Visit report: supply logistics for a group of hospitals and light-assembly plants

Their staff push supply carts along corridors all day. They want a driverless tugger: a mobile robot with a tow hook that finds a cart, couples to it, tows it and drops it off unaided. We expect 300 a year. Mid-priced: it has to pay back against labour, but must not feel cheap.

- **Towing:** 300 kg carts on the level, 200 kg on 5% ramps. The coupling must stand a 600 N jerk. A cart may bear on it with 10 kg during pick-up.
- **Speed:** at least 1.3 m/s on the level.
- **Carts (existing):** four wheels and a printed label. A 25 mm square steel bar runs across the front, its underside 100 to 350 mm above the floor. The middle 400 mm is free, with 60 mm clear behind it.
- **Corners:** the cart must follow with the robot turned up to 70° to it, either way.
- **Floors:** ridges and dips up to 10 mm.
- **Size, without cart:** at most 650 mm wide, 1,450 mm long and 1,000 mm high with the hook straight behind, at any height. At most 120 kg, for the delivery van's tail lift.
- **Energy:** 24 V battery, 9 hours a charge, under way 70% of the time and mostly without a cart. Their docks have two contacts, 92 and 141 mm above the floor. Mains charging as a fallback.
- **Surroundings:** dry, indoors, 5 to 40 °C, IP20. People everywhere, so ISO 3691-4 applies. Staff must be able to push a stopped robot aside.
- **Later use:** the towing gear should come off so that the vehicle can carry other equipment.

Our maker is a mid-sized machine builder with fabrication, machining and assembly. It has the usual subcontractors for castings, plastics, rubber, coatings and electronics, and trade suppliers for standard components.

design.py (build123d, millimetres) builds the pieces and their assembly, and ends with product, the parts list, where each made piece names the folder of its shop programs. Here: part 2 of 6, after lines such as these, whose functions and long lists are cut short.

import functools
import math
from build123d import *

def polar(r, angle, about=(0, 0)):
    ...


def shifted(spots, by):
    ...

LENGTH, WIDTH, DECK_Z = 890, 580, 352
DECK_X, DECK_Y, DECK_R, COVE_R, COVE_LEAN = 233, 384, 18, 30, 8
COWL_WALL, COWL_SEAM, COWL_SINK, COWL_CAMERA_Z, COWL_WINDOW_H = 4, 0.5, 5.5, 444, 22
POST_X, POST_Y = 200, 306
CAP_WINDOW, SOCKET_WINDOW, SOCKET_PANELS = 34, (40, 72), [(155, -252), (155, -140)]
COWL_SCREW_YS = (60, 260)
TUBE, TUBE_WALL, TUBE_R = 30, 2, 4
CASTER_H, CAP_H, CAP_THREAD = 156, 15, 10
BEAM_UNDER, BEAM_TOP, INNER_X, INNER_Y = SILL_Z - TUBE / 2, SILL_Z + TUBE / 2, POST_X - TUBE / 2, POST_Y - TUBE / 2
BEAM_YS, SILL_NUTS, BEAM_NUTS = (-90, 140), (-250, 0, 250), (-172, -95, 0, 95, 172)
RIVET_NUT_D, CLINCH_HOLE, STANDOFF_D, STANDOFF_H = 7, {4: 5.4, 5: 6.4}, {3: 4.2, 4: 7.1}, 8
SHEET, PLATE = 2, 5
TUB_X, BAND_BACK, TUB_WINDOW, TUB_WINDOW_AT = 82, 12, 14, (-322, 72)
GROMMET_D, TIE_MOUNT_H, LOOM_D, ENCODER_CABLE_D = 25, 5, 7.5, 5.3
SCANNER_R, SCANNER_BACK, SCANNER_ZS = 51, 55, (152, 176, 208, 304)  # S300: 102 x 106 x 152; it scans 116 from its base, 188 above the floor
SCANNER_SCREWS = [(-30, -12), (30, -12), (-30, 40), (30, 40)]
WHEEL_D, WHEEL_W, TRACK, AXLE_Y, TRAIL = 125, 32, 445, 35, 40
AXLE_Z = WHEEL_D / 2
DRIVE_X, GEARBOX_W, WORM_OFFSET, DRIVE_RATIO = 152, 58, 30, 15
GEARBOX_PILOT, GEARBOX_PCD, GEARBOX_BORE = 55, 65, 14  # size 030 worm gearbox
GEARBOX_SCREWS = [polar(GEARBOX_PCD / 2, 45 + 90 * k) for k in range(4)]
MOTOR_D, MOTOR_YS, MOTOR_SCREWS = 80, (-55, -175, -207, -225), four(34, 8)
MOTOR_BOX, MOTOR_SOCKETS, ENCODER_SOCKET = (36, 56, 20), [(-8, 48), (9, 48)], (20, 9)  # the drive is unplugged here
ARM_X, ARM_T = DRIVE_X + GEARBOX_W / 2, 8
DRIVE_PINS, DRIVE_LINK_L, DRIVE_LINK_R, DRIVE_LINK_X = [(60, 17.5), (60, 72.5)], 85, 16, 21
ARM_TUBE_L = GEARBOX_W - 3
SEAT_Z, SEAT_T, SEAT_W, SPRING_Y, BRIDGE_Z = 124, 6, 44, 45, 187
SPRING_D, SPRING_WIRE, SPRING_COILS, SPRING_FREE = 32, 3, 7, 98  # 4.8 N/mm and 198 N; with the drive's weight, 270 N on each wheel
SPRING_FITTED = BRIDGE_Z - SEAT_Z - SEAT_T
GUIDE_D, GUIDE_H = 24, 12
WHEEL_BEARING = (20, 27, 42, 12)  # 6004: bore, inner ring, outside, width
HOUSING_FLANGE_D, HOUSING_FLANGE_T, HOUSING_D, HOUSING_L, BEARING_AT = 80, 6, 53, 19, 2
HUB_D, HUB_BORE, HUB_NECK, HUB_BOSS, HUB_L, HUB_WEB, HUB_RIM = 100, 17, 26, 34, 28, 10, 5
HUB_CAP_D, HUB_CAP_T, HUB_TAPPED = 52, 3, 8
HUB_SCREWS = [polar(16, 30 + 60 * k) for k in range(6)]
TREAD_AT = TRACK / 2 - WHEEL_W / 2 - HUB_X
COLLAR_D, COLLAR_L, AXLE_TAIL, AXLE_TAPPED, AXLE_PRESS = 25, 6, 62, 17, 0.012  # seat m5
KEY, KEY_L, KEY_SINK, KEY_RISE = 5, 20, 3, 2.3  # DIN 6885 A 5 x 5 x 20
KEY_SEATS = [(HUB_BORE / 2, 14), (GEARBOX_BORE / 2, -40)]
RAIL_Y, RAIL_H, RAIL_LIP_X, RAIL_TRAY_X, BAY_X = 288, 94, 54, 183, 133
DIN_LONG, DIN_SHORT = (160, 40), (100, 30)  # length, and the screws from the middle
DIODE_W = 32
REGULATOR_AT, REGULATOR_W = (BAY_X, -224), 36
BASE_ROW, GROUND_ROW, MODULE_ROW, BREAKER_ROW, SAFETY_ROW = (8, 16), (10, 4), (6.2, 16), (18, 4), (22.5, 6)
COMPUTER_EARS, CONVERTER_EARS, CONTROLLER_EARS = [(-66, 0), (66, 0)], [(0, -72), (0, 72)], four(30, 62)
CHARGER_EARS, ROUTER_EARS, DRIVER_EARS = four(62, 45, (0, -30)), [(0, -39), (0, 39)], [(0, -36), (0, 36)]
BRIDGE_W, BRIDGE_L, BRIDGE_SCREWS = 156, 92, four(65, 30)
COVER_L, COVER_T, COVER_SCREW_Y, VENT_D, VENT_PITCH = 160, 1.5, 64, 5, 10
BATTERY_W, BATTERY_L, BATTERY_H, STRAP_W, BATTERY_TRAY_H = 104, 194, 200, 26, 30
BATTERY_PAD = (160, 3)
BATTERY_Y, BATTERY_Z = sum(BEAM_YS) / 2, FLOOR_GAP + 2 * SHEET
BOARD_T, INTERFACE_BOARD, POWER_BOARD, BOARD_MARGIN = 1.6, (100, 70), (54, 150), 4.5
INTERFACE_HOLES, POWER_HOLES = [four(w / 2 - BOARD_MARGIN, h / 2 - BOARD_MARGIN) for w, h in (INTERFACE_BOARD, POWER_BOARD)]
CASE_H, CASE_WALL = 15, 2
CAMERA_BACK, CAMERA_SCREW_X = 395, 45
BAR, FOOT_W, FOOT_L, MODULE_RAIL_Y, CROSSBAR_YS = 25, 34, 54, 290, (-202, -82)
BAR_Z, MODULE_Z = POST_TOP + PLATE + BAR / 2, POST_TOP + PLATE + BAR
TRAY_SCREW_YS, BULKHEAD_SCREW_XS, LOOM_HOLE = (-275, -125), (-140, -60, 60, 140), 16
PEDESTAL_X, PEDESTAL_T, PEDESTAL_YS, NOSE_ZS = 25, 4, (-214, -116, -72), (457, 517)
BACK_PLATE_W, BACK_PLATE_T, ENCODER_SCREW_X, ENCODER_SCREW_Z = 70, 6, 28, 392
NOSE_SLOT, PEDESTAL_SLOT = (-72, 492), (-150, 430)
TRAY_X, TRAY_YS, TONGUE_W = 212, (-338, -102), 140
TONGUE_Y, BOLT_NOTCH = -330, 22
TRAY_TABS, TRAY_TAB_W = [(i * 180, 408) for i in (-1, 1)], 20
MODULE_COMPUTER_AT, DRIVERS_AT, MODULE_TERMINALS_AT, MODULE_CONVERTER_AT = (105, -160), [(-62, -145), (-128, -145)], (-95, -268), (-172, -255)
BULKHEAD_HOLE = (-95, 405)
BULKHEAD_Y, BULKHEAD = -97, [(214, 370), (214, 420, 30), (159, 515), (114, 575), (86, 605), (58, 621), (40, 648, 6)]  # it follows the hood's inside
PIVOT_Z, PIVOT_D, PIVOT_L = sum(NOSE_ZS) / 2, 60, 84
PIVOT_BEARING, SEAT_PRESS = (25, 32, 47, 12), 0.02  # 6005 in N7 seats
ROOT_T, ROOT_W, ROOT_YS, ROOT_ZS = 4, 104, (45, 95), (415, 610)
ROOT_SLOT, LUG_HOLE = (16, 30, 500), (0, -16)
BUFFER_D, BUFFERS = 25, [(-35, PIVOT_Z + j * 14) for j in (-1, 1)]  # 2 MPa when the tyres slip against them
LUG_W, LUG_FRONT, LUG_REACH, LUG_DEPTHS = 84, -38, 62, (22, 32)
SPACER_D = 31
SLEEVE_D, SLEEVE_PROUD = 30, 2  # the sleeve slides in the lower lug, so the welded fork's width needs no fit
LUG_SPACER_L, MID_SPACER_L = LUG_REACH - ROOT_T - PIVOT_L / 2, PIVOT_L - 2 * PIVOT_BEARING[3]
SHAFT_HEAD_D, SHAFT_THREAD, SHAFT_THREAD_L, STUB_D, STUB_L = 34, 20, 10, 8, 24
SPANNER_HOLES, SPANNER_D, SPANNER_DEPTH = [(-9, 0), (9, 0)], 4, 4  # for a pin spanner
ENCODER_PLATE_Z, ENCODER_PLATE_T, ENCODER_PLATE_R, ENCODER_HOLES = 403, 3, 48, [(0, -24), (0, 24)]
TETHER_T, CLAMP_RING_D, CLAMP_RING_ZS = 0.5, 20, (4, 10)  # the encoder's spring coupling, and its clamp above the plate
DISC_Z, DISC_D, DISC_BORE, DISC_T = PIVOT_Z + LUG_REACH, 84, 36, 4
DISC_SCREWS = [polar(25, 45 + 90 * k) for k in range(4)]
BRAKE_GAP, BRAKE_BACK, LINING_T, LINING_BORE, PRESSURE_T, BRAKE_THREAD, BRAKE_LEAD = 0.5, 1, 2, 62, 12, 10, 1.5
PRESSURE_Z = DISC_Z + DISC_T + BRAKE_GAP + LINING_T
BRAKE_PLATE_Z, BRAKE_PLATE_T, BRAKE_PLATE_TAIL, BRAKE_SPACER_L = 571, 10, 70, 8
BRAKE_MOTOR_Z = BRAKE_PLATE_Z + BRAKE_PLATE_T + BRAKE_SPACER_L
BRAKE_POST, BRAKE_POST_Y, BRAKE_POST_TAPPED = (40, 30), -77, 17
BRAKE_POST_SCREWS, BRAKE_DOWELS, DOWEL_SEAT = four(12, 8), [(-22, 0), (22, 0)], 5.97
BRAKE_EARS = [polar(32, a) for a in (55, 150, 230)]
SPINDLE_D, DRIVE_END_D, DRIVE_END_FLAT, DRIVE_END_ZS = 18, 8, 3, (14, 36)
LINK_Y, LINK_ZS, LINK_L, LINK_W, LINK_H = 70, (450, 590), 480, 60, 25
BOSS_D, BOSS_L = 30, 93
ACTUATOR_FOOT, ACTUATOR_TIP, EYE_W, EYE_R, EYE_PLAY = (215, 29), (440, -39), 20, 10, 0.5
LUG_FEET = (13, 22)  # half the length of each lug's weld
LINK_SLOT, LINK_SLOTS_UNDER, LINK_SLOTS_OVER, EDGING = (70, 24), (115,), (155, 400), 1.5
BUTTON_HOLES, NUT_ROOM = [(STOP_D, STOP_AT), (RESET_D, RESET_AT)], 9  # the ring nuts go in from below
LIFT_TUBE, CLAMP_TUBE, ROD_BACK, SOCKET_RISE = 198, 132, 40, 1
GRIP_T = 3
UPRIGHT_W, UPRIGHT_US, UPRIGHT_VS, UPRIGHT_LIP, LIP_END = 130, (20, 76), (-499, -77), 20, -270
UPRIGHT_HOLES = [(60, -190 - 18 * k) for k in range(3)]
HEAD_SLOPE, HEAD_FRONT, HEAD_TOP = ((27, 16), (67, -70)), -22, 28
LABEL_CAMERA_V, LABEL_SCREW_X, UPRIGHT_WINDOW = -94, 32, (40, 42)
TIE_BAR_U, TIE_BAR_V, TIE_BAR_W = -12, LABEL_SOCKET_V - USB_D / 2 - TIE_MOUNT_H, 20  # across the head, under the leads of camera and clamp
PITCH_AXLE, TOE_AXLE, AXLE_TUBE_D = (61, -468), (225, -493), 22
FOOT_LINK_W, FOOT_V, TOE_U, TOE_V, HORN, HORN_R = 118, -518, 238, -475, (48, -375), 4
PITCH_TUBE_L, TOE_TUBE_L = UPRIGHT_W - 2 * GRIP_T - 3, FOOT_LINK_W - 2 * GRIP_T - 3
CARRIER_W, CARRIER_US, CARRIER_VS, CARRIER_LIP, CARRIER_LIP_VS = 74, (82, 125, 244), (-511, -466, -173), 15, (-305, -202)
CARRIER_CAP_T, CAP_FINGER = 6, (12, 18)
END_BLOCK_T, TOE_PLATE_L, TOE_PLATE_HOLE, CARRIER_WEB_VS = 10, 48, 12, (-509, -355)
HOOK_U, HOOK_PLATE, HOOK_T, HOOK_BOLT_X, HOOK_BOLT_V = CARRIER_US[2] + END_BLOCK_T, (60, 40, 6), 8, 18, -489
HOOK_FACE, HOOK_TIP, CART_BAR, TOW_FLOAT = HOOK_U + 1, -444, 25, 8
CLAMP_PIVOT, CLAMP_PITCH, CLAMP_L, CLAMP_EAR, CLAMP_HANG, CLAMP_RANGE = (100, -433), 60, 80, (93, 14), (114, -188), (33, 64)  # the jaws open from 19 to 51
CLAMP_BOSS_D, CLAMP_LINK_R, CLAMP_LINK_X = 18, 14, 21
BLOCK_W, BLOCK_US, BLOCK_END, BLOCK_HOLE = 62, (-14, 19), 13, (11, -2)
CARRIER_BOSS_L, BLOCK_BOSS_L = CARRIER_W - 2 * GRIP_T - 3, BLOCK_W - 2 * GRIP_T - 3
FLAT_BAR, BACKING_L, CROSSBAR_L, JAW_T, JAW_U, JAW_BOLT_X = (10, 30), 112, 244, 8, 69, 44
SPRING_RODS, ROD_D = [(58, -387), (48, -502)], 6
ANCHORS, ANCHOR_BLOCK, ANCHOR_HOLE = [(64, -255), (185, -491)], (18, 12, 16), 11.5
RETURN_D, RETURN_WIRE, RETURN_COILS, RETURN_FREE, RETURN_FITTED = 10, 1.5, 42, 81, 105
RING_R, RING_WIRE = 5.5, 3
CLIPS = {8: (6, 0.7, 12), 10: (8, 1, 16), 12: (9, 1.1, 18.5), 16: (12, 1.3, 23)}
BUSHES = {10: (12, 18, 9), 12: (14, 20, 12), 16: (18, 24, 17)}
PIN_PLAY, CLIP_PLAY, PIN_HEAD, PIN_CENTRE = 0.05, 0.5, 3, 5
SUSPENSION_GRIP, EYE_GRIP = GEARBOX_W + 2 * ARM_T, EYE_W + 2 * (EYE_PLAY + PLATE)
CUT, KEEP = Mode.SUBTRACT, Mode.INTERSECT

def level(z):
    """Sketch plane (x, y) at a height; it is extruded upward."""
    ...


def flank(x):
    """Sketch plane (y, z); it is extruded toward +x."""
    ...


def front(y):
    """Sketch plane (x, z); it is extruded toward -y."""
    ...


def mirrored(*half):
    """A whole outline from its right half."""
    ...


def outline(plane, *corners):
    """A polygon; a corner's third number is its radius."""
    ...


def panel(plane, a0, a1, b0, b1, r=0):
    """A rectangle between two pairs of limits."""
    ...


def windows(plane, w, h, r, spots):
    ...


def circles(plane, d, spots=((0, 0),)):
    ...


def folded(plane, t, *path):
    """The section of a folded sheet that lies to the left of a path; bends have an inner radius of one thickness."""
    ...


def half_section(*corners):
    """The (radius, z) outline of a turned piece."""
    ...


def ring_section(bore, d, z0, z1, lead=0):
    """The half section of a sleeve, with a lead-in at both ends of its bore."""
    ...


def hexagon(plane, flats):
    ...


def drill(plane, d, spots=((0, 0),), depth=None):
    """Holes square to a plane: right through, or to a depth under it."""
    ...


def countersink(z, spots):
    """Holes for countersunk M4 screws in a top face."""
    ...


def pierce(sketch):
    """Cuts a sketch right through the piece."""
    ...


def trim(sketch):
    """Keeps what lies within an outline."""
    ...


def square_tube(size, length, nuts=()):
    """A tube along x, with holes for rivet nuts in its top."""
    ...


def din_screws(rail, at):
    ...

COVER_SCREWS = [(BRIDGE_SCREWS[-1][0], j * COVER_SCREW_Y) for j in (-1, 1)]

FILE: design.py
def make_controller_cover():
    with BuildPart() as part:
        extrude(folded(front(0), COVER_T, (RAIL_LIP_X + 2, 0), (RAIL_TRAY_X - COVER_T, 0), (RAIL_TRAY_X - COVER_T, SHEET - RAIL_H)), amount=COVER_L / 2, both=True)
        pierce(panel(level(0), 0, TUB_X, -BRIDGE_L / 2 - 2, BRIDGE_L / 2 + 2, 3))
        drill(level(0), 5, COVER_SCREWS)
        drill(level(0), VENT_D, [(BAY_X + i * VENT_PITCH, (j + i % 2 / 2) * VENT_PITCH) for i in (-4, -3, -2, -1, 1, 2, 3, 4) for j in range(-7, 8 - i % 2)])
    return part.part


def make_battery_strap():
    with BuildPart() as part:
        y, top, screw = BATTERY_L / 2 + 0.5, BATTERY_Z + BATTERY_H + BATTERY_PAD[1] - BEAM_TOP, BEAM_YS[1] - BATTERY_Y
        extrude(folded(flank(0), SHEET, (-screw - 12, 0), (-y, 0), (-y, top), (y, top), (y, 0), (screw + 12, 0)), amount=STRAP_W / 2, both=True)
        drill(level(0), 6.5, [(0, -screw), (0, screw)])
    return part.part


def bare_board(size, holes):
    with BuildPart() as part:
        extrude(windows(level(0), *size, 2, [(0, 0)]), amount=BOARD_T)
        drill(level(0), 3.2, holes)
    return part.part


def make_interface_board():
    return bare_board(INTERFACE_BOARD, INTERFACE_HOLES)


def make_power_board():
    return bare_board(POWER_BOARD, POWER_HOLES)


CASE_ROOM, CASE_FOOT = (62, 42), 3


def make_board_case():
    """The yellow hood over the interface board's chips; the sockets stand round it."""
    with BuildPart() as part:
        w, h = CASE_ROOM
        top = level(CASE_H)
        extrude(windows(top, *INTERFACE_BOARD, BOARD_MARGIN, [(0, 0)]), amount=-CASE_WALL)
        pierce(windows(top, 30, 48, 2, [(i * INTERFACE_BOARD[0] / 2, 0) for i in (-1, 1)]) + windows(top, 50, 22, 2, [(0, INTERFACE_BOARD[1] / 2)]))
        extrude(circles(top, 7, INTERFACE_HOLES), amount=-CASE_H)
        extrude(windows(top, CASE_WALL, h, 0, [(i * (w + CASE_WALL) / 2, 0) for i in (-1, 1)]), amount=CASE_FOOT - CASE_H)
        drill(top, 3.4, INTERFACE_HOLES)
    return part.part


# ---------------------------------------------------------------- drive units


def make_drive_arm():
    """One on each side of the gearbox, located by its pilot."""
    with BuildPart() as part:
        top, r, ((y, low), (_, high)) = SEAT_Z + SEAT_T + 6 - AXLE_Z, DRIVE_LINK_R, DRIVE_PINS
        extrude(outline(flank(0), (-42, -42, 42), (18, -42, 42), (y + r, low - 8, r), (y + r, high + r, r), (y - 8, high + r, r), (30, top, 20), (-42, top, 20)), amount=ARM_T / 2, both=True)
        drill(flank(0), GEARBOX_PILOT)
        drill(flank(0), 6.6, GEARBOX_SCREWS)
        drill(flank(0), 12, DRIVE_PINS)
    return part.part


def make_suspension_link():
    """Two of these and two tubes are welded into one link."""
    with BuildPart() as part:
        r = DRIVE_LINK_R
        extrude(panel(flank(0), -r, DRIVE_LINK_L + r, -r, r, r), amount=PLATE / 2, both=True)
        drill(flank(0), AXLE_TUBE_D + 0.2, [(0, 0), (DRIVE_LINK_L, 0)])
    return part.part


def make_spring_seat():
    with BuildPart() as part:
        edge = ARM_X - DRIVE_X
        extrude(outline(level(0), (edge, -SEAT_W / 2), (edge, SEAT_W / 2), (-20, SEAT_W / 2, 12), (-20, -SEAT_W / 2, 12)), amount=SEAT_T)
        drill(level(0), 5)
    return part.part


def sleeve(bore, d, length, lead=0.5):
    with BuildPart() as part:
        revolve(ring_section(bore, d, -length / 2, length / 2, lead))
    return part.part


def make_arm_tube():
    return sleeve(BUSHES[12][0], AXLE_TUBE_D, ARM_TUBE_L)


def make_spring_guide():
    with BuildPart() as part:
        revolve(half_section((2.75, 0), (GUIDE_D / 2, 0), (GUIDE_D / 2, GUIDE_H - 6), (GUIDE_D / 2 - 2, GUIDE_H), (2.75, GUIDE_H)))
    return part.part


def coil(d, wire, length):
    with BuildPart() as part:
        revolve(ring_section(d - 2 * wire, d, 0, length))
    return part.part


def make_suspension_spring():
    return coil(SPRING_D, SPRING_WIRE, SPRING_FITTED)


CIRCLIP_D, CIRCLIP_T = 44.5, 1.75  # DIN 472, 42 x 1.75


def make_bearing_housing():
    with BuildPart() as part:
        seat, pilot, clip = WHEEL_BEARING[2] / 2, GEARBOX_PILOT / 2 - 0.03, BEARING_AT + WHEEL_BEARING[3]
        revolve(half_section((18, -4), (pilot - 0.5, -4), (pilot, -3.5), (pilot, 0), (HOUSING_FLANGE_D / 2, 0), (HOUSING_FLANGE_D / 2, HOUSING_FLANGE_T), (HOUSING_D / 2, HOUSING_FLANGE_T),
                             (HOUSING_D / 2, HOUSING_L - 1), (HOUSING_D / 2 - 1, HOUSING_L), (seat + 0.8, HOUSING_L), (seat, HOUSING_L - 0.8), (seat, BEARING_AT), (18, BEARING_AT)))
        revolve(ring_section(30, CIRCLIP_D, clip, clip + CIRCLIP_T + 0.1), mode=CUT)
        drill(level(0), 6.6, GEARBOX_SCREWS)
    return part.part


def key_seat(r, z):
    return panel(flank(r - KEY_SINK), -KEY / 2, KEY / 2, z - KEY_L / 2, z + KEY_L / 2, KEY / 2)


def make_axle():
    """z = 0 is the bearing's outer face; the tail lies in the gearbox."""
    with BuildPart() as part:
        hub, seat, tail, end = HUB_BORE / 2 - 0.01, (WHEEL_BEARING[0] + AXLE_PRESS) / 2, GEARBOX_BORE / 2 - 0.01, HUB_L - 1
        collar = -WHEEL_BEARING[3] - COLLAR_L
        revolve(half_section((0, collar - AXLE_TAIL), (tail - 1, collar - AXLE_TAIL), (tail, collar - AXLE_TAIL + 1), (tail, collar), (COLLAR_D / 2, collar), (COLLAR_D / 2, -WHEEL_BEARING[3]),
                             (seat, -WHEEL_BEARING[3]), (seat, -1), (seat - 0.5, -0.5), (hub, -0.5), (hub, end - 1), (hub - 1, end), (0, end)))
        drill(level(end), 6, depth=AXLE_TAPPED)
        extrude([key_seat(*seat) for seat in KEY_SEATS], amount=KEY, mode=CUT)
    return part.part


def make_wheel_hub():
    with BuildPart() as part:
        r, rim, web, out = HUB_BORE / 2, HUB_D / 2, HUB_L - HUB_WEB, TREAD_AT + WHEEL_W
        revolve(half_section((r, 0.5), (r + 0.5, 0), (HUB_NECK / 2, 0), (HUB_NECK / 2, TREAD_AT), (HUB_BOSS / 2, TREAD_AT), (HUB_BOSS / 2, web), (rim - HUB_RIM, web), (rim - HUB_RIM, TREAD_AT), (rim, TREAD_AT),
                             (rim, out), (rim - HUB_RIM, out), (rim - HUB_RIM - 4, HUB_L), (r, HUB_L)))
        pierce(panel(level(0), 0, r + KEY_RISE, -KEY / 2, KEY / 2))
        drill(level(HUB_L), 4, HUB_SCREWS, HUB_TAPPED)
    return part.part


def make_hub_cap():
    """The axle's screw bears on it and draws the hub against the bearing."""
    with BuildPart() as part:
        extrude(circles(level(0), HUB_CAP_D), amount=HUB_CAP_T)
        drill(level(0), 6.6)
        drill(level(0), 4.5, HUB_SCREWS)
    return part.part


def make_tyre():
    with BuildPart() as part:
        revolve(half_section((HUB_D / 2, TREAD_AT), (WHEEL_D / 2, TREAD_AT, 5), (WHEEL_D / 2, TREAD_AT + WHEEL_W, 5), (HUB_D / 2, TREAD_AT + WHEEL_W)))
    return part.part


def pin(d, grip):
    """A headed pin with a groove for its clip; the head bears on z = 0."""
    with BuildPart() as part:
        groove, width, _ = CLIPS[d]
        r, head, clip = (d - PIN_PLAY) / 2, d / 2 + 4, -grip - CLIP_PLAY
        end = clip - 4
        revolve(half_section((0, end), (r - 0.8, end), (r, end + 0.8), (r, 0), (head, 0), (head, PIN_HEAD - 1), (head - 1, PIN_HEAD), (0, PIN_HEAD)))
        revolve(ring_section(groove, d + 2, clip - width - 0.05, clip), mode=CUT)
    return part.part


def make_suspension_pin():
    return pin(12, SUSPENSION_GRIP)


# ---------------------------------------------------------------- tow module: frame, pivot and brake


def make_module_rail():
    return square_tube(BAR, 2 * MODULE_RAIL_Y, TRAY_SCREW_YS + COWL_SCREW_YS)


def make_front_crossbar():
    return square_tube(BAR, 2 * POST_X - BAR)


def make_rear_crossbar():
    with BuildPart() as part:
        add(square_tube(BAR, 2 * POST_X - BAR, BULKHEAD_SCREW_XS))
        drill(front(0), LOOM_HOLE)
    return part.part


def make_module_foot():
    with BuildPart() as part:
        extrude(panel(level(0), -FOOT_W / 2, FOOT_W / 2, FOOT_W / 2 - FOOT_L, FOOT_W / 2, 6), amount=PLATE)
        drill(level(0), 12)
    return part.part


NOSE_Y = -math.sqrt((PIVOT_D / 2) ** 2 - (PEDESTAL_X - PEDESTAL_T) ** 2)


def make_pedestal_side():
    with BuildPart() as part:
        foot, crown, back = PEDESTAL_YS
        extrude(outline(flank(0), (foot, MODULE_Z), (back, MODULE_Z), (back, NOSE_ZS[0], 3), (NOSE_Y, NOSE_ZS[0]), (NOSE_Y, NOSE_ZS[1]), (crown, NOSE_ZS[1], 8)), amount=PEDESTAL_T / 2, both=True)
        pierce(windows(flank(0), 32, 18, 9, [NOSE_SLOT, PEDESTAL_SLOT]))
        drill(flank(0), 6, BUFFERS)
    return part.part


def make_pedestal_cover():
    with BuildPart() as part:
        foot, crown, _ = PEDESTAL_YS
        start = (foot + (crown - foot) * 0.03, MODULE_Z + (NOSE_ZS[1] - MODULE_Z) * 0.03)
        extrude(folded(flank(0), PEDESTAL_T, (-PIVOT_D / 2, NOSE_ZS[1]), (crown, NOSE_ZS[1]), start), amount=PEDESTAL_X - PEDESTAL_T, both=True)
    return part.part


ENCODER_SCREWS = [(i * ENCODER_SCREW_X, ENCODER_SCREW_Z) for i in (-1, 1)]


def make_pedestal_back():
    with BuildPart() as part:
        extrude(outline(front(0), *mirrored((BACK_PLATE_W / 2, MODULE_Z), (BACK_PLATE_W / 2, NOSE_ZS[0] - 4, 5))), amount=-BACK_PLATE_T)
        drill(front(0), 5, ENCODER_SCREWS)
    return part.part


def make_brake_post():
    with BuildPart() as part:
        extrude(windows(level(0), *BRAKE_POST, 0, [(0, 0)]), amount=NOSE_ZS[1] - BRAKE_PLATE_Z)
        drill(level(0), 6, BRAKE_POST_SCREWS, BRAKE_POST_TAPPED)
    return part.part


def make_pivot_housing():
    with BuildPart() as part:
        seat, end, floor = (PIVOT_BEARING[2] - SEAT_PRESS) / 2, PIVOT_L / 2, MID_SPACER_L / 2
        upper = [(PIVOT_D / 2, end - 1), (PIVOT_D / 2 - 1, end), (seat + 0.8, end), (seat, end - 0.8), (seat, floor), (seat - 3, floor)]
        revolve(half_section(*upper, *[(r, -z) for r, z in upper[::-1]]))
    return part.part


SHAFT_SHOULDER = 2 - 2 * LUG_REACH - SLEEVE_PROUD


def make_pivot_shaft():
    """Its head bears on the upper lug at z = 0; the stub turns the encoder."""
    with BuildPart() as part:
        r, m, stub, head = PIVOT_BEARING[0] / 2 - 0.005, SHAFT_THREAD / 2, STUB_D / 2, SHAFT_HEAD_D / 2
        step = SHAFT_SHOULDER - SHAFT_THREAD_L
        revolve(half_section((0, step - STUB_L), (stub - 0.5, step - STUB_L), (stub, step - STUB_L + 0.5), (stub, step), (m - 1, step), (m, step + 1), (m, SHAFT_SHOULDER),
                             (r - 0.8, SHAFT_SHOULDER), (r, SHAFT_SHOULDER + 0.8), (r, 0), (head, 0), (head, DISC_T - 0.5), (head - 0.5, DISC_T), (0, DISC_T)))
        revolve(ring_section(SHAFT_THREAD - 1.6, 30, SHAFT_SHOULDER - 2, SHAFT_SHOULDER), mode=CUT)
        drill(level(DISC_T), SPANNER_D, SPANNER_HOLES, SPANNER_DEPTH)
    return part.part


def make_lug_spacer():
    return sleeve(PIVOT_BEARING[0] + 0.2, SPACER_D, LUG_SPACER_L)


SLEEVE_L = LUG_SPACER_L + ROOT_T + SLEEVE_PROUD


def make_lug_sleeve():
    return sleeve(PIVOT_BEARING[0] + 0.05, SLEEVE_D - PIN_PLAY, SLEEVE_L)


def make_bearing_spacer():
    return sleeve(PIVOT_BEARING[0] + 0.2, SPACER_D, MID_SPACER_L)


LINK_PINS = [(LINK_Y, z) for z in LINK_ZS]


def make_root_bracket():
    with BuildPart() as part:
        (web, edge), (low, high) = ROOT_YS, ROOT_ZS
        extrude(folded(level(low), ROOT_T, (-ROOT_W / 2, edge), (-ROOT_W / 2, web), (ROOT_W / 2, web), (ROOT_W / 2, edge)), amount=high - low)
        trim(outline(flank(0), (0, low), (edge, low, 16), (edge, high, 16), (0, high)))
        drill(flank(0), 16, LINK_PINS)
        pierce(windows(front(0), *ROOT_SLOT[:2], ROOT_SLOT[0] / 2, [(0, ROOT_SLOT[2])]))
    return part.part


def root_lug(bore):
    """A folded channel; its outer face is z = 0."""
    with BuildPart() as part:
        extrude(folded(front(ROOT_YS[0]), ROOT_T, (LUG_W / 2, -50), (LUG_W / 2, 0), (-LUG_W / 2, 0), (-LUG_W / 2, -50)), amount=ROOT_YS[0] - LUG_FRONT)
        trim(outline(flank(0), (LUG_FRONT, 5), (LUG_FRONT, -LUG_DEPTHS[0], 5), (ROOT_YS[0], -LUG_DEPTHS[1]), (ROOT_YS[0], 5)))
        drill(level(0), bore)
        drill(flank(0), 6, [LUG_HOLE])
    return part.part


def make_root_lug():
    with BuildPart() as part:
        add(root_lug(PIVOT_BEARING[0]))
        drill(level(0), 4, DISC_SCREWS)
    return part.part


def make_lower_lug():
    return root_lug(SLEEVE_D)


def make_encoder_plate():
    with BuildPart() as part:
        back, top = PEDESTAL_YS[2] + BACK_PLATE_T, ENCODER_PLATE_Z + ENCODER_PLATE_T
        extrude(folded(flank(0), ENCODER_PLATE_T, (0, top), (back, top), (back, MODULE_Z + 1)), amount=BACK_PLATE_W / 2, both=True)
        extrude(circles(level(top), 2 * ENCODER_PLATE_R), amount=-ENCODER_PLATE_T)
        drill(level(0), CLAMP_RING_D + 4)
        drill(level(0), 3, ENCODER_HOLES)
        drill(front(0), 6, ENCODER_SCREWS)
    return part.part


def make_brake_disc():
    with BuildPart() as part:
        revolve(ring_section(DISC_BORE, DISC_D, 0, DISC_T))
        countersink(DISC_T, DISC_SCREWS)
    return part.part


def make_brake_lining():
    with BuildPart() as part:
        revolve(ring_section(LINING_BORE, DISC_D, -LINING_T, 0))
    return part.part


def make_pressure_plate():
    with BuildPart() as part:
        extrude(circles(level(0), DISC_D), amount=PRESSURE_T)
        drill(level(0), BRAKE_THREAD)
        drill(level(0), DOWEL_SEAT, BRAKE_DOWELS)
    return part.part


def make_brake_plate():
    with BuildPart() as part:
        r = DISC_D / 2
        extrude(outline(level(0), *mirrored((BRAKE_PLATE_TAIL / 2, BRAKE_POST_Y - 17, 6), (r, -20, 20), (r, r, r))), amount=BRAKE_PLATE_T)
        drill(level(0), BUSHES[10][0])
        drill(level(0), 6.2, BRAKE_DOWELS)
        drill(level(0), 5, BRAKE_EARS)
        drill(level(0), 6.6, shifted(BRAKE_POST_SCREWS, (0, BRAKE_POST_Y)))
    return part.part


SPINDLE_COLLAR, SPINDLE_TIP = PRESSURE_Z + PRESSURE_T + BRAKE_BACK - BRAKE_PLATE_Z, PRESSURE_Z - 1 - BRAKE_PLATE_Z
SPINDLE_CLIP = BRAKE_PLATE_T + CLIP_PLAY


def make_brake_spindle():
    """z = 0 is the brake plate's underside; the collar takes the thrust."""
    with BuildPart() as part:
        m, r, end, (step, top) = BRAKE_THREAD / 2, (10 - PIN_PLAY) / 2, DRIVE_END_D / 2 - 0.02, DRIVE_END_ZS
        revolve(half_section((0, SPINDLE_TIP), (m - 1, SPINDLE_TIP), (m, SPINDLE_TIP + 1), (m, SPINDLE_COLLAR), (SPINDLE_D / 2, SPINDLE_COLLAR), (SPINDLE_D / 2, -1), (r, -1), (r, step - 0.5), (r - 0.5, step),
                             (end, step), (end, top - 0.5), (end - 0.5, top), (0, top)))
        revolve(ring_section(7.8, 20, SPINDLE_COLLAR - 2.5, SPINDLE_COLLAR), mode=CUT)
        revolve(ring_section(CLIPS[10][0], 20, SPINDLE_CLIP, SPINDLE_CLIP + CLIPS[10][1] + 0.05), mode=CUT)
        extrude(panel(flank(DRIVE_END_FLAT), -5, 5, step + 3, top + 1), amount=5, mode=CUT)
    return part.part


TRAY_NUTS = [*shifted(COMPUTER_EARS, MODULE_COMPUTER_AT), *[p for at in DRIVERS_AT for p in shifted(DRIVER_EARS, at)], *shifted(CONVERTER_EARS, MODULE_CONVERTER_AT)]
TRAY_SCREWS = [(i * POST_X, y) for i in (-1, 1) for y in TRAY_SCREW_YS]

def make_module_tray():
    with BuildPart() as part:
        nose, back = TRAY_YS
        slot, w = PEDESTAL_X + 5, TONGUE_W / 2
        extrude(outline(level(0), *mirrored((w + 3, TONGUE_Y + 6), (w + 3, nose, 2), (TRAY_X, nose, 20), (TRAY_X, back, 4), (slot, back, 4), (slot, PEDESTAL_YS[0] - 8, 4))), amount=SHEET)
        extrude(folded(flank(0), SHEET, (TONGUE_Y - SHEET, COWL_CAMERA_Z + 12 - MODULE_Z), (TONGUE_Y - SHEET, 0), (TONGUE_Y + 10, 0)), amount=w, both=True)
        for x, z in TRAY_TABS:
            extrude(folded(flank(x), SHEET, (back - 5, 0), (BULKHEAD_Y, 0), (BULKHEAD_Y, z - MODULE_Z + TRAY_TAB_W / 2)), amount=TRAY_TAB_W / 2, both=True)
        drill(front(0), CLINCH_HOLE[4], shifted(TRAY_TABS, (0, -MODULE_Z)))
        pierce(windows(level(0), *SOCKET_WINDOW, 5, SOCKET_PANELS[:1]))
        pierce(windows(level(0), 2 * BOLT_NOTCH, BOLT_NOTCH, 8, [(i * (POST_X + BOLT_NOTCH / 2), -POST_Y) for i in (-1, 1)]))  # for the key to the module's front bolts
        drill(level(0), CLINCH_HOLE[4], TRAY_NUTS + din_screws(DIN_SHORT, MODULE_TERMINALS_AT))
        drill(level(0), 6, TRAY_SCREWS)
        drill(front(0), 4.5, [(i * CAMERA_SCREW_X, COWL_CAMERA_Z - MODULE_Z) for i in (-1, 1)])
        pierce(windows(front(0), 24, 12, 4, [(0, COWL_CAMERA_Z - MODULE_Z)]))
    return part.part


def make_bulkhead():
    with BuildPart() as part:
        extrude(folded(flank(0), SHEET, (BULKHEAD_Y, 660), (BULKHEAD_Y, MODULE_Z), (PEDESTAL_YS[2] - 1, MODULE_Z)), amount=DECK_X, both=True)
        trim(outline(front(0), *mirrored(*BULKHEAD)))
        pierce(panel(front(0), -PEDESTAL_X - 5, PEDESTAL_X + 5, DECK_Z, NOSE_ZS[1] + 3, 3))
        drill(front(0), 24, [(18, BRAKE_MOTOR_Z + 15)])  # for the brake motor's end and its lead
        drill(front(0), GROMMET_D, [BULKHEAD_HOLE])
        drill(front(0), 5, TRAY_TABS)
        drill(level(0), 6, [(x, CROSSBAR_YS[1]) for x in BULKHEAD_SCREW_XS])
    return part.part


# ---------------------------------------------------------------- lift

LINK_END = 8


def link_tube():
    """Along y from its root pin; both ends are milled to the bosses."""
    with BuildPart() as part:
        with BuildSketch(front(LINK_END)):
            RectangleRounded(LINK_W, LINK_H, TUBE_R)
            RectangleRounded(LINK_W - 2 * TUBE_WALL, LINK_H - 2 * TUBE_WALL, TUBE_R - TUBE_WALL, mode=CUT)
        extrude(amount=2 * LINK_END - LINK_L)
        drill(flank(0), BOSS_D, [(0, 0), (LINK_L, 0)])
    return part.part


def link_slots(places):
    return windows(level(0), LINK_SLOT[1], LINK_SLOT[0], LINK_SLOT[1] / 2, [(0, y) for y in places])


def make_lower_link():
    with BuildPart() as part:
        add(link_tube())
        extrude(link_slots(LINK_SLOTS_OVER), amount=LINK_H, mode=CUT)
        extrude(link_slots(LINK_SLOTS_UNDER), amount=-LINK_H, mode=CUT)
    return part.part


def make_upper_link():
    with BuildPart() as part:
        add(link_tube())
        for d, y in BUTTON_HOLES:
            drill(level(0), d + 0.5, [(0, y)])
            drill(level(0), d + NUT_ROOM, [(0, y)], LINK_H)
    return part.part


def make_link_boss():
    return sleeve(BUSHES[16][0], BOSS_D, BOSS_L)


def actuator_lug(height, foot):
    with BuildPart() as part:
        extrude(outline(flank(0), *mirrored((foot, -height), (EYE_R, EYE_R, EYE_R - 1))), amount=PLATE / 2, both=True)
        drill(flank(0), 8)
    return part.part


def make_foot_lug():
    return actuator_lug(ACTUATOR_FOOT[1] - LINK_H / 2, LUG_FEET[0])


def make_tip_lug():
    return actuator_lug(-ACTUATOR_TIP[1] - LINK_H / 2, LUG_FEET[1])


def make_lift_pin():
    with BuildPart() as part:
        add(pin(16, ROOT_W))
        revolve(half_section((0, PIN_HEAD - PIN_CENTRE / 2), (PIN_CENTRE / 2, PIN_HEAD), (0, PIN_HEAD)), mode=CUT)
    return part.part


def make_actuator_pin():
    return pin(8, EYE_GRIP)


# ---------------------------------------------------------------- gripper

HEAD_PINS = [(0, LINK_ZS[0] - LINK_ZS[1]), (0, 0)]


def other_hand(piece):
    with BuildPart() as part:
        add(piece)
        mirror(about=Plane.YZ, mode=Mode.REPLACE)
    return part.part


def make_left_head():
    """Half of a channel whose web slopes; its cheek reaches down the front of the upright."""  # welded from two halves
    with BuildPart() as part:
        top, foot = HEAD_SLOPE
        lean = math.degrees(math.atan2(foot[0] - top[0], top[1] - foot[1]))
        section = Plane((0, *top), x_dir=(1, 0, 0), z_dir=(0, *polar(1, 90 + lean)))
        extrude(folded(section, ROOT_T, (ROOT_W / 2, -200), (ROOT_W / 2, 0), (0, 0)), amount=300, both=True)
        cap, web = UPRIGHT_VS[1] + GRIP_T, UPRIGHT_US[0]
        trim(outline(flank(0), (HEAD_FRONT, HEAD_TOP, 16), (HEAD_FRONT, HEAD_PINS[0][1] - 18, 20), (web - 6, -225), (web, -225), (web, cap),
                     polar((cap - foot[1]) / math.sin(math.radians(lean)), lean, foot), polar(5, lean, foot), polar(5, lean, top), polar(-10, lean, top), (14, HEAD_TOP, 10)))
        drill(flank(0), 16, HEAD_PINS)
    return part.part


def make_right_head():
    return other_hand(make_left_head())


def make_upright():
    with BuildPart() as part:
        x, (web, back), (low, high) = UPRIGHT_W / 2, UPRIGHT_US, UPRIGHT_VS
        extrude(folded(level(low), GRIP_T, (UPRIGHT_LIP - x, back), (-x, back), (-x, web), (x, web), (x, back), (x - UPRIGHT_LIP, back)), amount=high - low)
        pierce(panel(flank(0), back - 2 * GRIP_T - 1, back + 10, low - 10, LIP_END))
        for side in (-x, x - GRIP_T):
            extrude(outline(flank(side), (web + 10, low), (back, low, 6), (back, LIP_END - 4, 2), (web + 10, LIP_END - 4)), amount=GRIP_T)
        drill(flank(0), 12, [PITCH_AXLE])
        drill(flank(0), 5, UPRIGHT_HOLES)
        drill(front(web), 4.5, [(i * LABEL_SCREW_X, LABEL_CAMERA_V) for i in (-1, 1)], GRIP_T)
        extrude(windows(front(web), *UPRIGHT_WINDOW, 8, [(0, LABEL_CAMERA_V - 12)]), amount=-GRIP_T, mode=CUT)
    return part.part


def make_upright_cap():
    with BuildPart() as part:
        extrude(panel(level(0), -UPRIGHT_W / 2, UPRIGHT_W / 2, *UPRIGHT_US, 2 * GRIP_T), amount=GRIP_T)
    return part.part


def make_left_foot_link():
    """Its heel and its horn meet the upright's web at the two ends of its travel."""  # welded from two halves
    with BuildPart() as part:
        x, heel = FOOT_LINK_W / 2, UPRIGHT_US[0] + GRIP_T
        extrude(folded(front(TOE_U), GRIP_T, (0, FOOT_V), (x, FOOT_V), (x, -300)), amount=TOE_U - heel)
        trim(outline(flank(0), (heel, FOOT_V - 5), (TOE_U, FOOT_V - 5), (TOE_U, TOE_V, 14), (128, TOE_V, 50), (82, -420, 40), (72, HORN[1], 6), (*HORN, HORN_R), (HORN[0], -425, 20), (37, -470, 10), (heel, -487, 3)))
        drill(flank(0), AXLE_TUBE_D + 0.2, [PITCH_AXLE])
        drill(flank(0), 12, [TOE_AXLE])
        drill(flank(0), ROD_D + 0.2, SPRING_RODS)
    return part.part


def make_right_foot_link():
    return other_hand(make_left_foot_link())


def make_pitch_tube():
    return sleeve(BUSHES[12][0], AXLE_TUBE_D, PITCH_TUBE_L)


def make_toe_tube():
    return sleeve(BUSHES[12][0], AXLE_TUBE_D, TOE_TUBE_L)


def make_spring_rod():
    with BuildPart() as part:
        Cylinder(ROD_D / 2, FOOT_LINK_W)
    return part.part


def make_anchor_block():
    with BuildPart() as part:
        w, h, length = ANCHOR_BLOCK
        extrude(panel(level(0), ANCHOR_HOLE - w, ANCHOR_HOLE, -h / 2, h / 2), amount=length / 2, both=True)
        drill(level(0), 5)
    return part.part


def make_return_spring():
    """An extension spring with a hook at each end."""  # the coils are drawn as a tube and the hooks as closed rings
    with BuildPart() as part:
        loop = (RETURN_D - RETURN_WIRE) / 2
        revolve(ring_section(RETURN_D - 2 * RETURN_WIRE, RETURN_D, 2 * loop - RETURN_WIRE, RETURN_FITTED - 2 * loop + RETURN_WIRE))
        with Locations((0, 0, loop), (0, 0, RETURN_FITTED - loop)):
            Torus(loop, RETURN_WIRE / 2, rotation=(90, 0, 0))
        trim(panel(front(0), -RETURN_D, RETURN_D, 0, RETURN_FITTED))
    return part.part


CLAMP_PIVOTS = [CLAMP_PIVOT, (CLAMP_PIVOT[0], CLAMP_PIVOT[1] - CLAMP_PITCH)]


def make_left_carrier():
    """An L of sheet; its heel rests on the foot link's floor."""
    with BuildPart() as part:
        x, (nose, back, toe), (sole, instep, top), (low, high) = CARRIER_W / 2, CARRIER_US, CARRIER_VS, CARRIER_LIP_VS
        floor = FOOT_V + GRIP_T
        extrude(outline(flank(x), (nose, floor, 2), (nose + 26, floor), (nose + 32, sole), (toe, sole), (toe, instep), (back, instep, 20), (back, top), (nose, top)), amount=-GRIP_T)
        pierce(panel(flank(0), back - 2 * GRIP_T - 1, back + 5, low - GRIP_T, high + GRIP_T))
        extrude(folded(level(low), GRIP_T, (x, nose + 10), (x, back), (x - CARRIER_LIP, back)), amount=high - low)
        drill(flank(0), 10, CLAMP_PIVOTS)
        drill(flank(0), 8, [CLAMP_HANG])
        drill(flank(0), AXLE_TUBE_D + 0.2, [TOE_AXLE])
    return part.part


def make_right_carrier():
    return other_hand(make_left_carrier())


def strip(width, length):
    with BuildPart() as part:
        extrude(panel(level(0), -width / 2, width / 2, 0, length), amount=GRIP_T)
    return part.part


def make_tie_bar():
    return strip(ROOT_W - 2 * ROOT_T, TIE_BAR_W)


def make_carrier_cap():
    """Takes the clamp actuator's thrust. Its finger meets the upright's web before the actuator can; the cable runs on the other side."""
    with BuildPart() as part:
        x, back, (w, reach) = CARRIER_W / 2, CARRIER_US[1] - CARRIER_US[0], CAP_FINGER
        extrude(outline(level(0), (-x, -reach, 2), (w - x, -reach, 2), (w - x, 0, 3), (x, 0), (x, back), (-x, back)), amount=CARRIER_CAP_T)
    return part.part


def make_hanger_lug():
    return actuator_lug(CARRIER_VS[2] - CLAMP_HANG[1], CARRIER_US[1] - CLAMP_HANG[0])


def make_carrier_web():
    return strip(CARRIER_W - 2 * GRIP_T, CARRIER_WEB_VS[1] - CARRIER_WEB_VS[0])


def make_toe_plate():
    with BuildPart() as part:
        add(strip(CARRIER_W - 2 * GRIP_T, TOE_PLATE_L))
        drill(level(0), TOE_PLATE_HOLE, [(0, TOE_PLATE_L / 2)])
    return part.part


HOOK_BOLTS = [(i * HOOK_BOLT_X, HOOK_BOLT_V) for i in (-1, 1)]


def make_end_block():
    with BuildPart() as part:
        extrude(panel(front(0), -CARRIER_W / 2, CARRIER_W / 2, *CARRIER_VS[:2], 2), amount=END_BLOCK_T)
        drill(front(0), 8, HOOK_BOLTS)
    return part.part


def make_hook_plate():
    with BuildPart() as part:
        extrude(windows(front(0), *HOOK_PLATE[:2], 5, [(0, HOOK_BOLT_V)]), amount=-HOOK_PLATE[2])
        drill(front(0), 9, HOOK_BOLTS)
    return part.part


def make_hook():
    with BuildPart() as part:
        t, face, top, low = HOOK_PLATE[2], HOOK_FACE - HOOK_U, HOOK_BOLT_V + HOOK_PLATE[1] / 2, HOOK_BOLT_V - 16
        extrude(outline(flank(0), (t, low), (24, low, 10), (24, top, 12), (face + 9, HOOK_TIP, 3), (face, HOOK_TIP, 3), (face, top), (t, top)), amount=HOOK_T / 2, both=True)
    return part.part


def clamp_link(*ear):
    with BuildPart() as part:
        r = CLAMP_LINK_R
        extrude(outline(flank(0), (-r, r, r), (-r, -r, r), *(ear or [(CLAMP_L + r, -r, r), (CLAMP_L + r, r, r)])), amount=PLATE / 2, both=True)
        drill(flank(0), CLAMP_BOSS_D + 0.2, [(0, 0), (CLAMP_L, 0)])
    return part.part


def make_clamp_link():
    return clamp_link()


def make_clamp_lever():
    """The upper link, with the ear that the actuator pushes."""
    with BuildPart() as part:
        y, z = polar(*CLAMP_EAR)
        add(clamp_link((CLAMP_L + 11, -CLAMP_LINK_R, CLAMP_LINK_R), (y + 13, z + EYE_R, EYE_R), (y - 5, z + EYE_R, EYE_R), (y - 28, CLAMP_LINK_R, 15)))
        drill(flank(0), 8, [(y, z)])
    return part.part


def make_carrier_boss():
    return sleeve(BUSHES[10][0], CLAMP_BOSS_D, CARRIER_BOSS_L)


def make_block_boss():
    return sleeve(BUSHES[10][0], CLAMP_BOSS_D, BLOCK_BOSS_L)


BLOCK_PINS = [(0, 0), (0, -CLAMP_PITCH)]


def make_clamp_block():
    with BuildPart() as part:
        x, (edge, web), low = BLOCK_W / 2, BLOCK_US, -CLAMP_PITCH - BLOCK_END
        extrude(folded(level(low), GRIP_T, (x, edge), (x, web), (-x, web), (-x, edge)), amount=BLOCK_END - low)
        trim(outline(flank(0), (edge, low, 6), (web + 5, low), (web + 5, BLOCK_END), (edge, BLOCK_END, 6)))
        drill(flank(0), 10, BLOCK_PINS)
        drill(flank(0), 3, [BLOCK_HOLE])
    return part.part


JAW_BOLTS = [(-JAW_BOLT_X, 0), (JAW_BOLT_X, 0)]


def flat_bar(length, hole):
    with BuildPart() as part:
        Box(length, *FLAT_BAR)
        drill(front(0), hole, JAW_BOLTS)
    return part.part


def make_backing_bar():
    return flat_bar(BACKING_L, 8)


def make_clamp_crossbar():
    return flat_bar(CROSSBAR_L, 9)


def make_clamp_jaw():
    with BuildPart() as part:
        root, top, low = BLOCK_US[1] + FLAT_BAR[0], (FLAT_BAR[1] - CLAMP_PITCH) / 2, (-FLAT_BAR[1] - CLAMP_PITCH) / 2
        extrude(outline(flank(0), (root, top), (root, low), (root + 12, low, 10), (JAW_U - 20, -62, 14), (JAW_U - 12, -98, 4), (JAW_U, -98, 4), (JAW_U, -36, 6), (root + 16, top, 10)), amount=JAW_T / 2, both=True)
    return part.part


def make_pitch_pin():
    return pin(12, UPRIGHT_W)


def make_toe_pin():
    return pin(12, FOOT_LINK_W)


def make_carrier_pin():
    return pin(10, CARRIER_W)


def make_block_pin():
    return pin(10, BLOCK_W)


def make_hanger_pin():
    return pin(8, CARRIER_W)


# ---------------------------------------------------------------- standard parts


def shank(m, length):
    return (0, -length), (0.38 * m, -length), (m / 2, 0.12 * m - length)


@functools.cache
def button_screw(m, length):
    """ISO 7380"""
    with BuildPart() as part:
        r, h = min(0.95 * m, 5.25), 0.55 * m
        revolve(half_section(*shank(m, length), (m / 2, 0), (r, 0), (r, 0.25 * h), (0.6 * r, h, 0.4 * m), (0, h)))
        extrude(hexagon(level(h), 0.62 * m), amount=-0.7 * h, mode=CUT)
    return part.part


@functools.cache
def cap_screw(m, length):
    """ISO 4762"""
    with BuildPart() as part:
        r = 0.75 * m + 0.5
        revolve(half_section(*shank(m, length), (m / 2, 0), (r, 0), (r, 0.9 * m), (r - 0.1 * m, m), (0, m)))
        extrude(hexagon(level(m), 0.8 * m), amount=-0.55 * m, mode=CUT)
    return part.part


@functools.cache
def countersunk_screw(m, length):
    """ISO 10642"""
    with BuildPart() as part:
        revolve(half_section(*shank(m, length), (m / 2, -0.62 * m), (1.12 * m, 0), (0, 0)))
        extrude(hexagon(level(0), 0.62 * m), amount=-0.44 * m, mode=CUT)
    return part.part


def hex_bolt(length):
    """ISO 4017 M8"""
    with BuildPart() as part:
        revolve(half_section(*shank(8, length), (4, 0), (0, 0)))
        extrude(hexagon(level(0), 13), amount=5.3)
    return part.part


@functools.cache
def stepped(bore, *steps):
    """A bought round part: its bore, then (diameter, from, to) for each step."""
    with BuildPart() as part:
        for d, z0, z1 in steps:
            extrude(circles(level(z0), d), amount=z1 - z0)
        if bore:
            drill(level(0), bore)
    return part.part


def clinch_nut(m):
    return stepped(m, (CLINCH_HOLE[m], -0.9, 0), ({4: 7.9, 5: 8.7}[m], 0, 2))


def standoff(m):
    return stepped(m, (STANDOFF_D[m], 0, STANDOFF_H))


def make_rivet_nut():
    return stepped(5, (RIVET_NUT_D, -12, 0))


def bush(d):
    outside, flange, length = BUSHES[d]
    return stepped(d, (outside, 1 - length, 0), (flange, 0, 1))


def inner_ring(size):  # balls, cage and seals are drawn as part of the outer ring
    return stepped(size[0], (size[1], 0, size[3]))


def outer_ring(size):
    return stepped(size[1] + 0.1, (size[2], 0, size[3]))


@functools.cache
def e_clip(d):
    """DIN 6799, open toward +x"""
    with BuildPart() as part:
        groove, t, outside = CLIPS[d]
        revolve(ring_section(groove, outside, 0, t))
        pierce(panel(level(0), 0, outside, -0.42 * groove, 0.42 * groove))
    return part.part


def make_circlip():  # squeezed with pliers on its way in; drawn without its eyes
    with BuildPart() as part:
        revolve(ring_section(36.5, CIRCLIP_D, 0, CIRCLIP_T))
        pierce(panel(level(0), 0, 30, -6, 6))
    return part.part


def make_key():
    with BuildPart() as part:
        extrude(key_seat(0, 0), amount=KEY)
    return part.part


def make_locknut():
    """KM4"""
    with BuildPart() as part:
        revolve(ring_section(SHAFT_THREAD, 32, -6, 0))
        pierce(windows(level(0), 4, 4, 0, [polar(16, 90 * k) for k in range(4)]))
    return part.part


@functools.cache
def hex_nut(d, flats, height):
    with BuildPart() as part:
        extrude(hexagon(level(0), flats), amount=height)
        drill(level(0), d)
    return part.part


def make_panel_nut():
    with BuildPart() as part:
        extrude(hexagon(level(0), 19), amount=-3)
        drill(level(0), 16)
    return part.part


def make_eye_bolt():
    """The eye lies round the origin, the shank along +z."""
    with BuildPart() as part:
        Torus(RING_R, RING_WIRE / 2, rotation=(90, 0, 0))
        extrude(circles(level(5.2), 5), amount=35)
    return part.part


def make_tie_mount():
    """A cable lies on it along y."""
    with BuildPart() as part:
        extrude(windows(level(0), 19, 19, 2, [(0, 0)]), amount=1.5)
        extrude(panel(flank(0), -5, 5, 1, TIE_MOUNT_H, 1), amount=2.5, both=True)
        pierce(panel(flank(0), -3, 3, 1.5, 3.7))
    return part.part


def make_strain_relief():
    return stepped(LOOM_D, (LOOM_HOLE + 2, -2, 0), (LOOM_HOLE, 0, TUBE_WALL), (LOOM_HOLE + 2, TUBE_WALL, TUBE_WALL + 3), (12, TUBE_WALL + 3, 12))


def make_loom_grommet():
    return stepped(LOOM_HOLE - 3, (LOOM_HOLE + 2, -1.5, 0), (LOOM_HOLE, 0, TUBE_WALL), (LOOM_HOLE + 2, TUBE_WALL, TUBE_WALL + 1.5))


def make_slot_grommet():
    """Lines a slot in a link's wall; the wall's outside is z = 0."""
    def oval(z, over):
        length, width = [size + 2 * over for size in LINK_SLOT]
        return windows(level(z), width, length, width / 2, [(0, 0)])
    with BuildPart() as part:
        extrude(oval(0, 0), amount=-TUBE_WALL)
        extrude(oval(0, 1), amount=EDGING)
        extrude(oval(-TUBE_WALL, 1), amount=-EDGING)
        pierce(oval(0, -EDGING))
    return part.part


def grommet(bore):
    return stepped(bore, (GROMMET_D + 3, -2, 0), (GROMMET_D, 0, SHEET), (GROMMET_D + 3, SHEET, SHEET + 2))


# ---------------------------------------------------------------- bought units


def make_caster_stem():
    return stepped(0, (20, 131, 144), (38, 144, CASTER_H), (CAP_THREAD, CASTER_H, CASTER_H + CAP_H))


def make_caster_fork():
    with BuildPart() as part:
        for x in (-21, 18):
            extrude(outline(flank(x), (-14, 136), (-14, 104, 12), (TRAIL - 1, AXLE_Z - 20, 5), (TRAIL + 20, AXLE_Z - 3, 5), (22, 110, 20), (14, 136)), amount=3)
        extrude(circles(level(127), 50), amount=11)
        extrude(circles(level(138), 44), amount=6)
        extrude(circles(flank(0), 12, [(TRAIL, AXLE_Z)]), amount=24, both=True)
        drill(level(144), 20.1, depth=13)
    return part.part


def make_caster_wheel():
    with BuildPart() as part:
        face = [(48, 14), (43, 14), (42, 11), (39, 11), (38, 14.5), (17, 16), (16, 17.5), (6.05, 17.5)]  # rim, thread guard and hub
        revolve(half_section(*face, *[(r, -z) for r, z in face[::-1]]))
    return part.part


def make_caster_tyre():
    with BuildPart() as part:
        revolve(half_section((48, -WHEEL_W / 2), (WHEEL_D / 2, -WHEEL_W / 2, 9), (WHEEL_D / 2, WHEEL_W / 2, 9), (48, WHEEL_W / 2)))
    return part.part


def make_gearbox():
    """The output lies along x through the origin, the worm along y above it."""  # the flange is that of a matched motor, drawn without its spigot
    with BuildPart() as part:
        worm = [(0, WORM_OFFSET)]
        extrude(panel(flank(0), -40, 40, -40, 57, 12), amount=GEARBOX_W / 2, both=True)
        pierce(windows(front(0), 6, 12, 0, [(x, -40) for x in (-16, 0, 16)]))
        extrude(circles(flank(0), GEARBOX_PILOT - 0.04), amount=GEARBOX_W / 2 + 2.5, both=True)
        extrude(circles(front(-38), 46, worm), amount=10)
        extrude(windows(front(MOTOR_YS[0]), MOTOR_D, 56, 16, worm), amount=-7)
        drill(flank(0), 25.1)
        extrude(circles(flank(0), 48), amount=9, both=True, mode=CUT)
        drill(front(MOTOR_YS[0]), 14.2, worm, 85)
        drill(front(MOTOR_YS[0]), 5.5, shifted(MOTOR_SCREWS, worm[0]), 7)
        extrude(circles(flank(GEARBOX_W / 2 - 13), 6, GEARBOX_SCREWS) + circles(flank(-GEARBOX_W / 2), 6, GEARBOX_SCREWS), amount=13, mode=CUT)
    return part.part


def make_worm_wheel():
    with BuildPart() as part:
        add(stepped(GEARBOX_BORE, (25, -31.5, 31.5), (45.6, -8.8, 8.8)))
        pierce(panel(level(0), 0, GEARBOX_BORE / 2 + KEY_RISE, -KEY / 2, KEY / 2))
    return part.part


def make_worm():
    """The motor's parts and the worm lie along z, from the motor's flange toward its brake."""
    with BuildPart() as part:
        add(stepped(0, (14, -84.5, -0.5)))
        drill(level(0), 9, depth=22)
        extrude(panel(level(-0.5), 3.5, 6, -3, 3), amount=-21.5)
    return part.part


MOTOR_L, BRAKE_END, ENCODER_END = [MOTOR_YS[0] - y for y in MOTOR_YS[1:]]


def make_motor_stator():
    with BuildPart() as part:
        r = MOTOR_D / 2
        revolve(half_section((4.55, 0), (r - 3, 0), (r, 3), (r, 14), (r - 1, 14), (r - 1, MOTOR_L - 20), (r, MOTOR_L - 20), (r, MOTOR_L), (4.55, MOTOR_L), (4.55, MOTOR_L - 14), (26, MOTOR_L - 14), (26, 14), (4.55, 14)))
        extrude(circles(level(0), 5, MOTOR_SCREWS), amount=11, mode=CUT)
        w, top, length = MOTOR_BOX
        extrude(outline(level(MOTOR_L), *mirrored((w / 2, r - 8), (w / 2, top, 3))), amount=-length)
        extrude(windows(level(MOTOR_L - length), 9, 14, 1, MOTOR_SOCKETS), amount=-SOCKET_RISE)
    return part.part


def make_motor_rotor():
    with BuildPart() as part:
        add(stepped(0, (9, -21, ENCODER_END - 4), (51, 14.2, MOTOR_L - 34), (26, MOTOR_L - 34, MOTOR_L - 14.2)))
        extrude(panel(level(0), 3.5, 6, -4, 4), amount=-22, mode=CUT)
    return part.part


def make_motor_brake():
    with BuildPart() as part:
        revolve(half_section((4.7, MOTOR_L), (39, MOTOR_L), (39, BRAKE_END, 3), (4.7, BRAKE_END)))
        drill(level(BRAKE_END), 7, [polar(32, 30 + 120 * k) for k in range(3)], 4)
    return part.part


def make_motor_encoder():
    with BuildPart() as part:
        revolve(half_section((4.7, BRAKE_END), (16, BRAKE_END), (16, ENCODER_END, 2), (0, ENCODER_END), (0, ENCODER_END - 3), (4.7, ENCODER_END - 3)))
        extrude(circles(front(ENCODER_SOCKET[0]), 8, [(0, BRAKE_END + ENCODER_SOCKET[1])]), amount=6)
    return part.part


def make_scanner_body():
    with BuildPart() as part:
        _, _, low, top = SCANNER_ZS
        extrude(outline(level(low), *mirrored((SCANNER_R, -SCANNER_R, SCANNER_R), (SCANNER_R, SCANNER_BACK, 5))), amount=top - low)
        drill(level(top), 4, SCANNER_SCREWS, 8)
    return part.part


def make_scanner_window():
    with BuildPart() as part:
        crown, brim, neck, _ = SCANNER_ZS
        revolve(half_section((0, crown), (47, crown, 3), (47, brim), (34, neck - 4), (44, neck - 4), (44, neck), (0, neck)))
    return part.part


def boxed(size, ears, r=4):
    """A unit that stands on z = 0 and is screwed down by its ears."""
    with BuildPart() as part:
        extrude(windows(level(0), *size[:2], r, [(0, 0)]), amount=size[2])
        chamfer(part.edges().group_by(Axis.Z)[-1], r / 3)
        extrude(windows(level(0), 14, 14, 3, ears) + windows(level(0), 14, 14, 0, [(0.9 * x, 0.9 * y) for x, y in ears]), amount=SHEET)
        drill(level(0), 4.5, ears)
    return part.part


def make_computer():
    with BuildPart() as part:
        add(boxed((115, 110, 50), COMPUTER_EARS, 10))
        extrude(windows(flank(57.5), 4, 24, 1, [(y, 28) for y in range(-35, 36, 10)]) + windows(flank(-57.5), 4, 24, 1, [(y, 28) for y in range(-35, 36, 10)]), amount=1.5, both=True, mode=CUT)
    return part.part


def make_router():
    return boxed((104, 66, 26), ROUTER_EARS)


def make_charger():
    return boxed((108, 180, 65), CHARGER_EARS, 14)


def make_converter():
    with BuildPart() as part:
        add(boxed((36, 130, 56), CONVERTER_EARS, 2))
        drill(level(56), 4, [(x, y) for x in (-8, 0, 8) for y in range(-32, 33, 8)], 2)
    return part.part


def make_motor_controller():
    with BuildPart() as part:
        add(boxed((84, 112, 22), CONTROLLER_EARS))
        extrude(windows(level(20), 72, 14, 1, [(0, 44), (0, -44)]), amount=10)
    return part.part


def make_motor_driver():
    with BuildPart() as part:
        add(boxed((60, 60, 18), DRIVER_EARS))
        extrude(windows(level(16), 48, 10, 1, [(0, 20), (0, -20)]), amount=10)
    return part.part


def make_battery():
    with BuildPart() as part:
        Box(BATTERY_W, BATTERY_L, BATTERY_H, align=(Align.CENTER, Align.CENTER, Align.MIN))
        fillet(part.edges().filter_by(Axis.X), 4)
        extrude(windows(front(-BATTERY_L / 2), 36, 18, 2, [(33, BATTERY_H - 22)]), amount=2)
        extrude(windows(front(BATTERY_L / 2), 13, 9, 1, [(30, BATTERY_H - 22)]), amount=-2)
    return part.part


def make_battery_pad():
    with BuildPart() as part:
        extrude(windows(level(0), STRAP_W, BATTERY_PAD[0], 0, [(0, 0)]), amount=BATTERY_PAD[1])
    return part.part


def din_rail(size):
    """EN 60715, 35 x 7.5"""
    with BuildPart() as part:
        extrude(outline(front(0), *mirrored((13.5, 0), (13.5, 6.5), (17.5, 6.5), (17.5, 7.5), (12.5, 7.5), (12.5, 1))), amount=size[0] / 2, both=True)
        drill(level(0), 5, din_screws(size, (0, 0)))
    return part.part


def din_unit(width, count, *side):
    """A row of modules that snap on a top-hat rail; side is half of their profile."""
    with BuildPart() as part:
        extrude(outline(front(0), *mirrored((17.5, 7.5), (17.5, 6.5), (16.9, 6.5), (17.8, 4.5), (side[0][0], 4.5), *side)), amount=width * count / 2, both=True)
        if count > 1:
            extrude(windows(level(side[0][1] - 4), 120, 0.6, 0, [(0, (k - count / 2) * width) for k in range(1, count)]), amount=60, mode=CUT)
    return part.part


def terminal_row(row):
    return din_unit(*row, (34, 42), (12, 42), (12, 46))


def make_pad_diode():
    return din_unit(DIODE_W - 0.5, 1, (34, 42), (14, 42), (14, 58))


def make_regulator():
    return din_unit(REGULATOR_W, 1, (34, 42), (14, 42), (14, 58))


def make_breakers():
    return din_unit(*BREAKER_ROW, (42, 52), (22, 52), (22, 70), (5, 70), (3, 78))
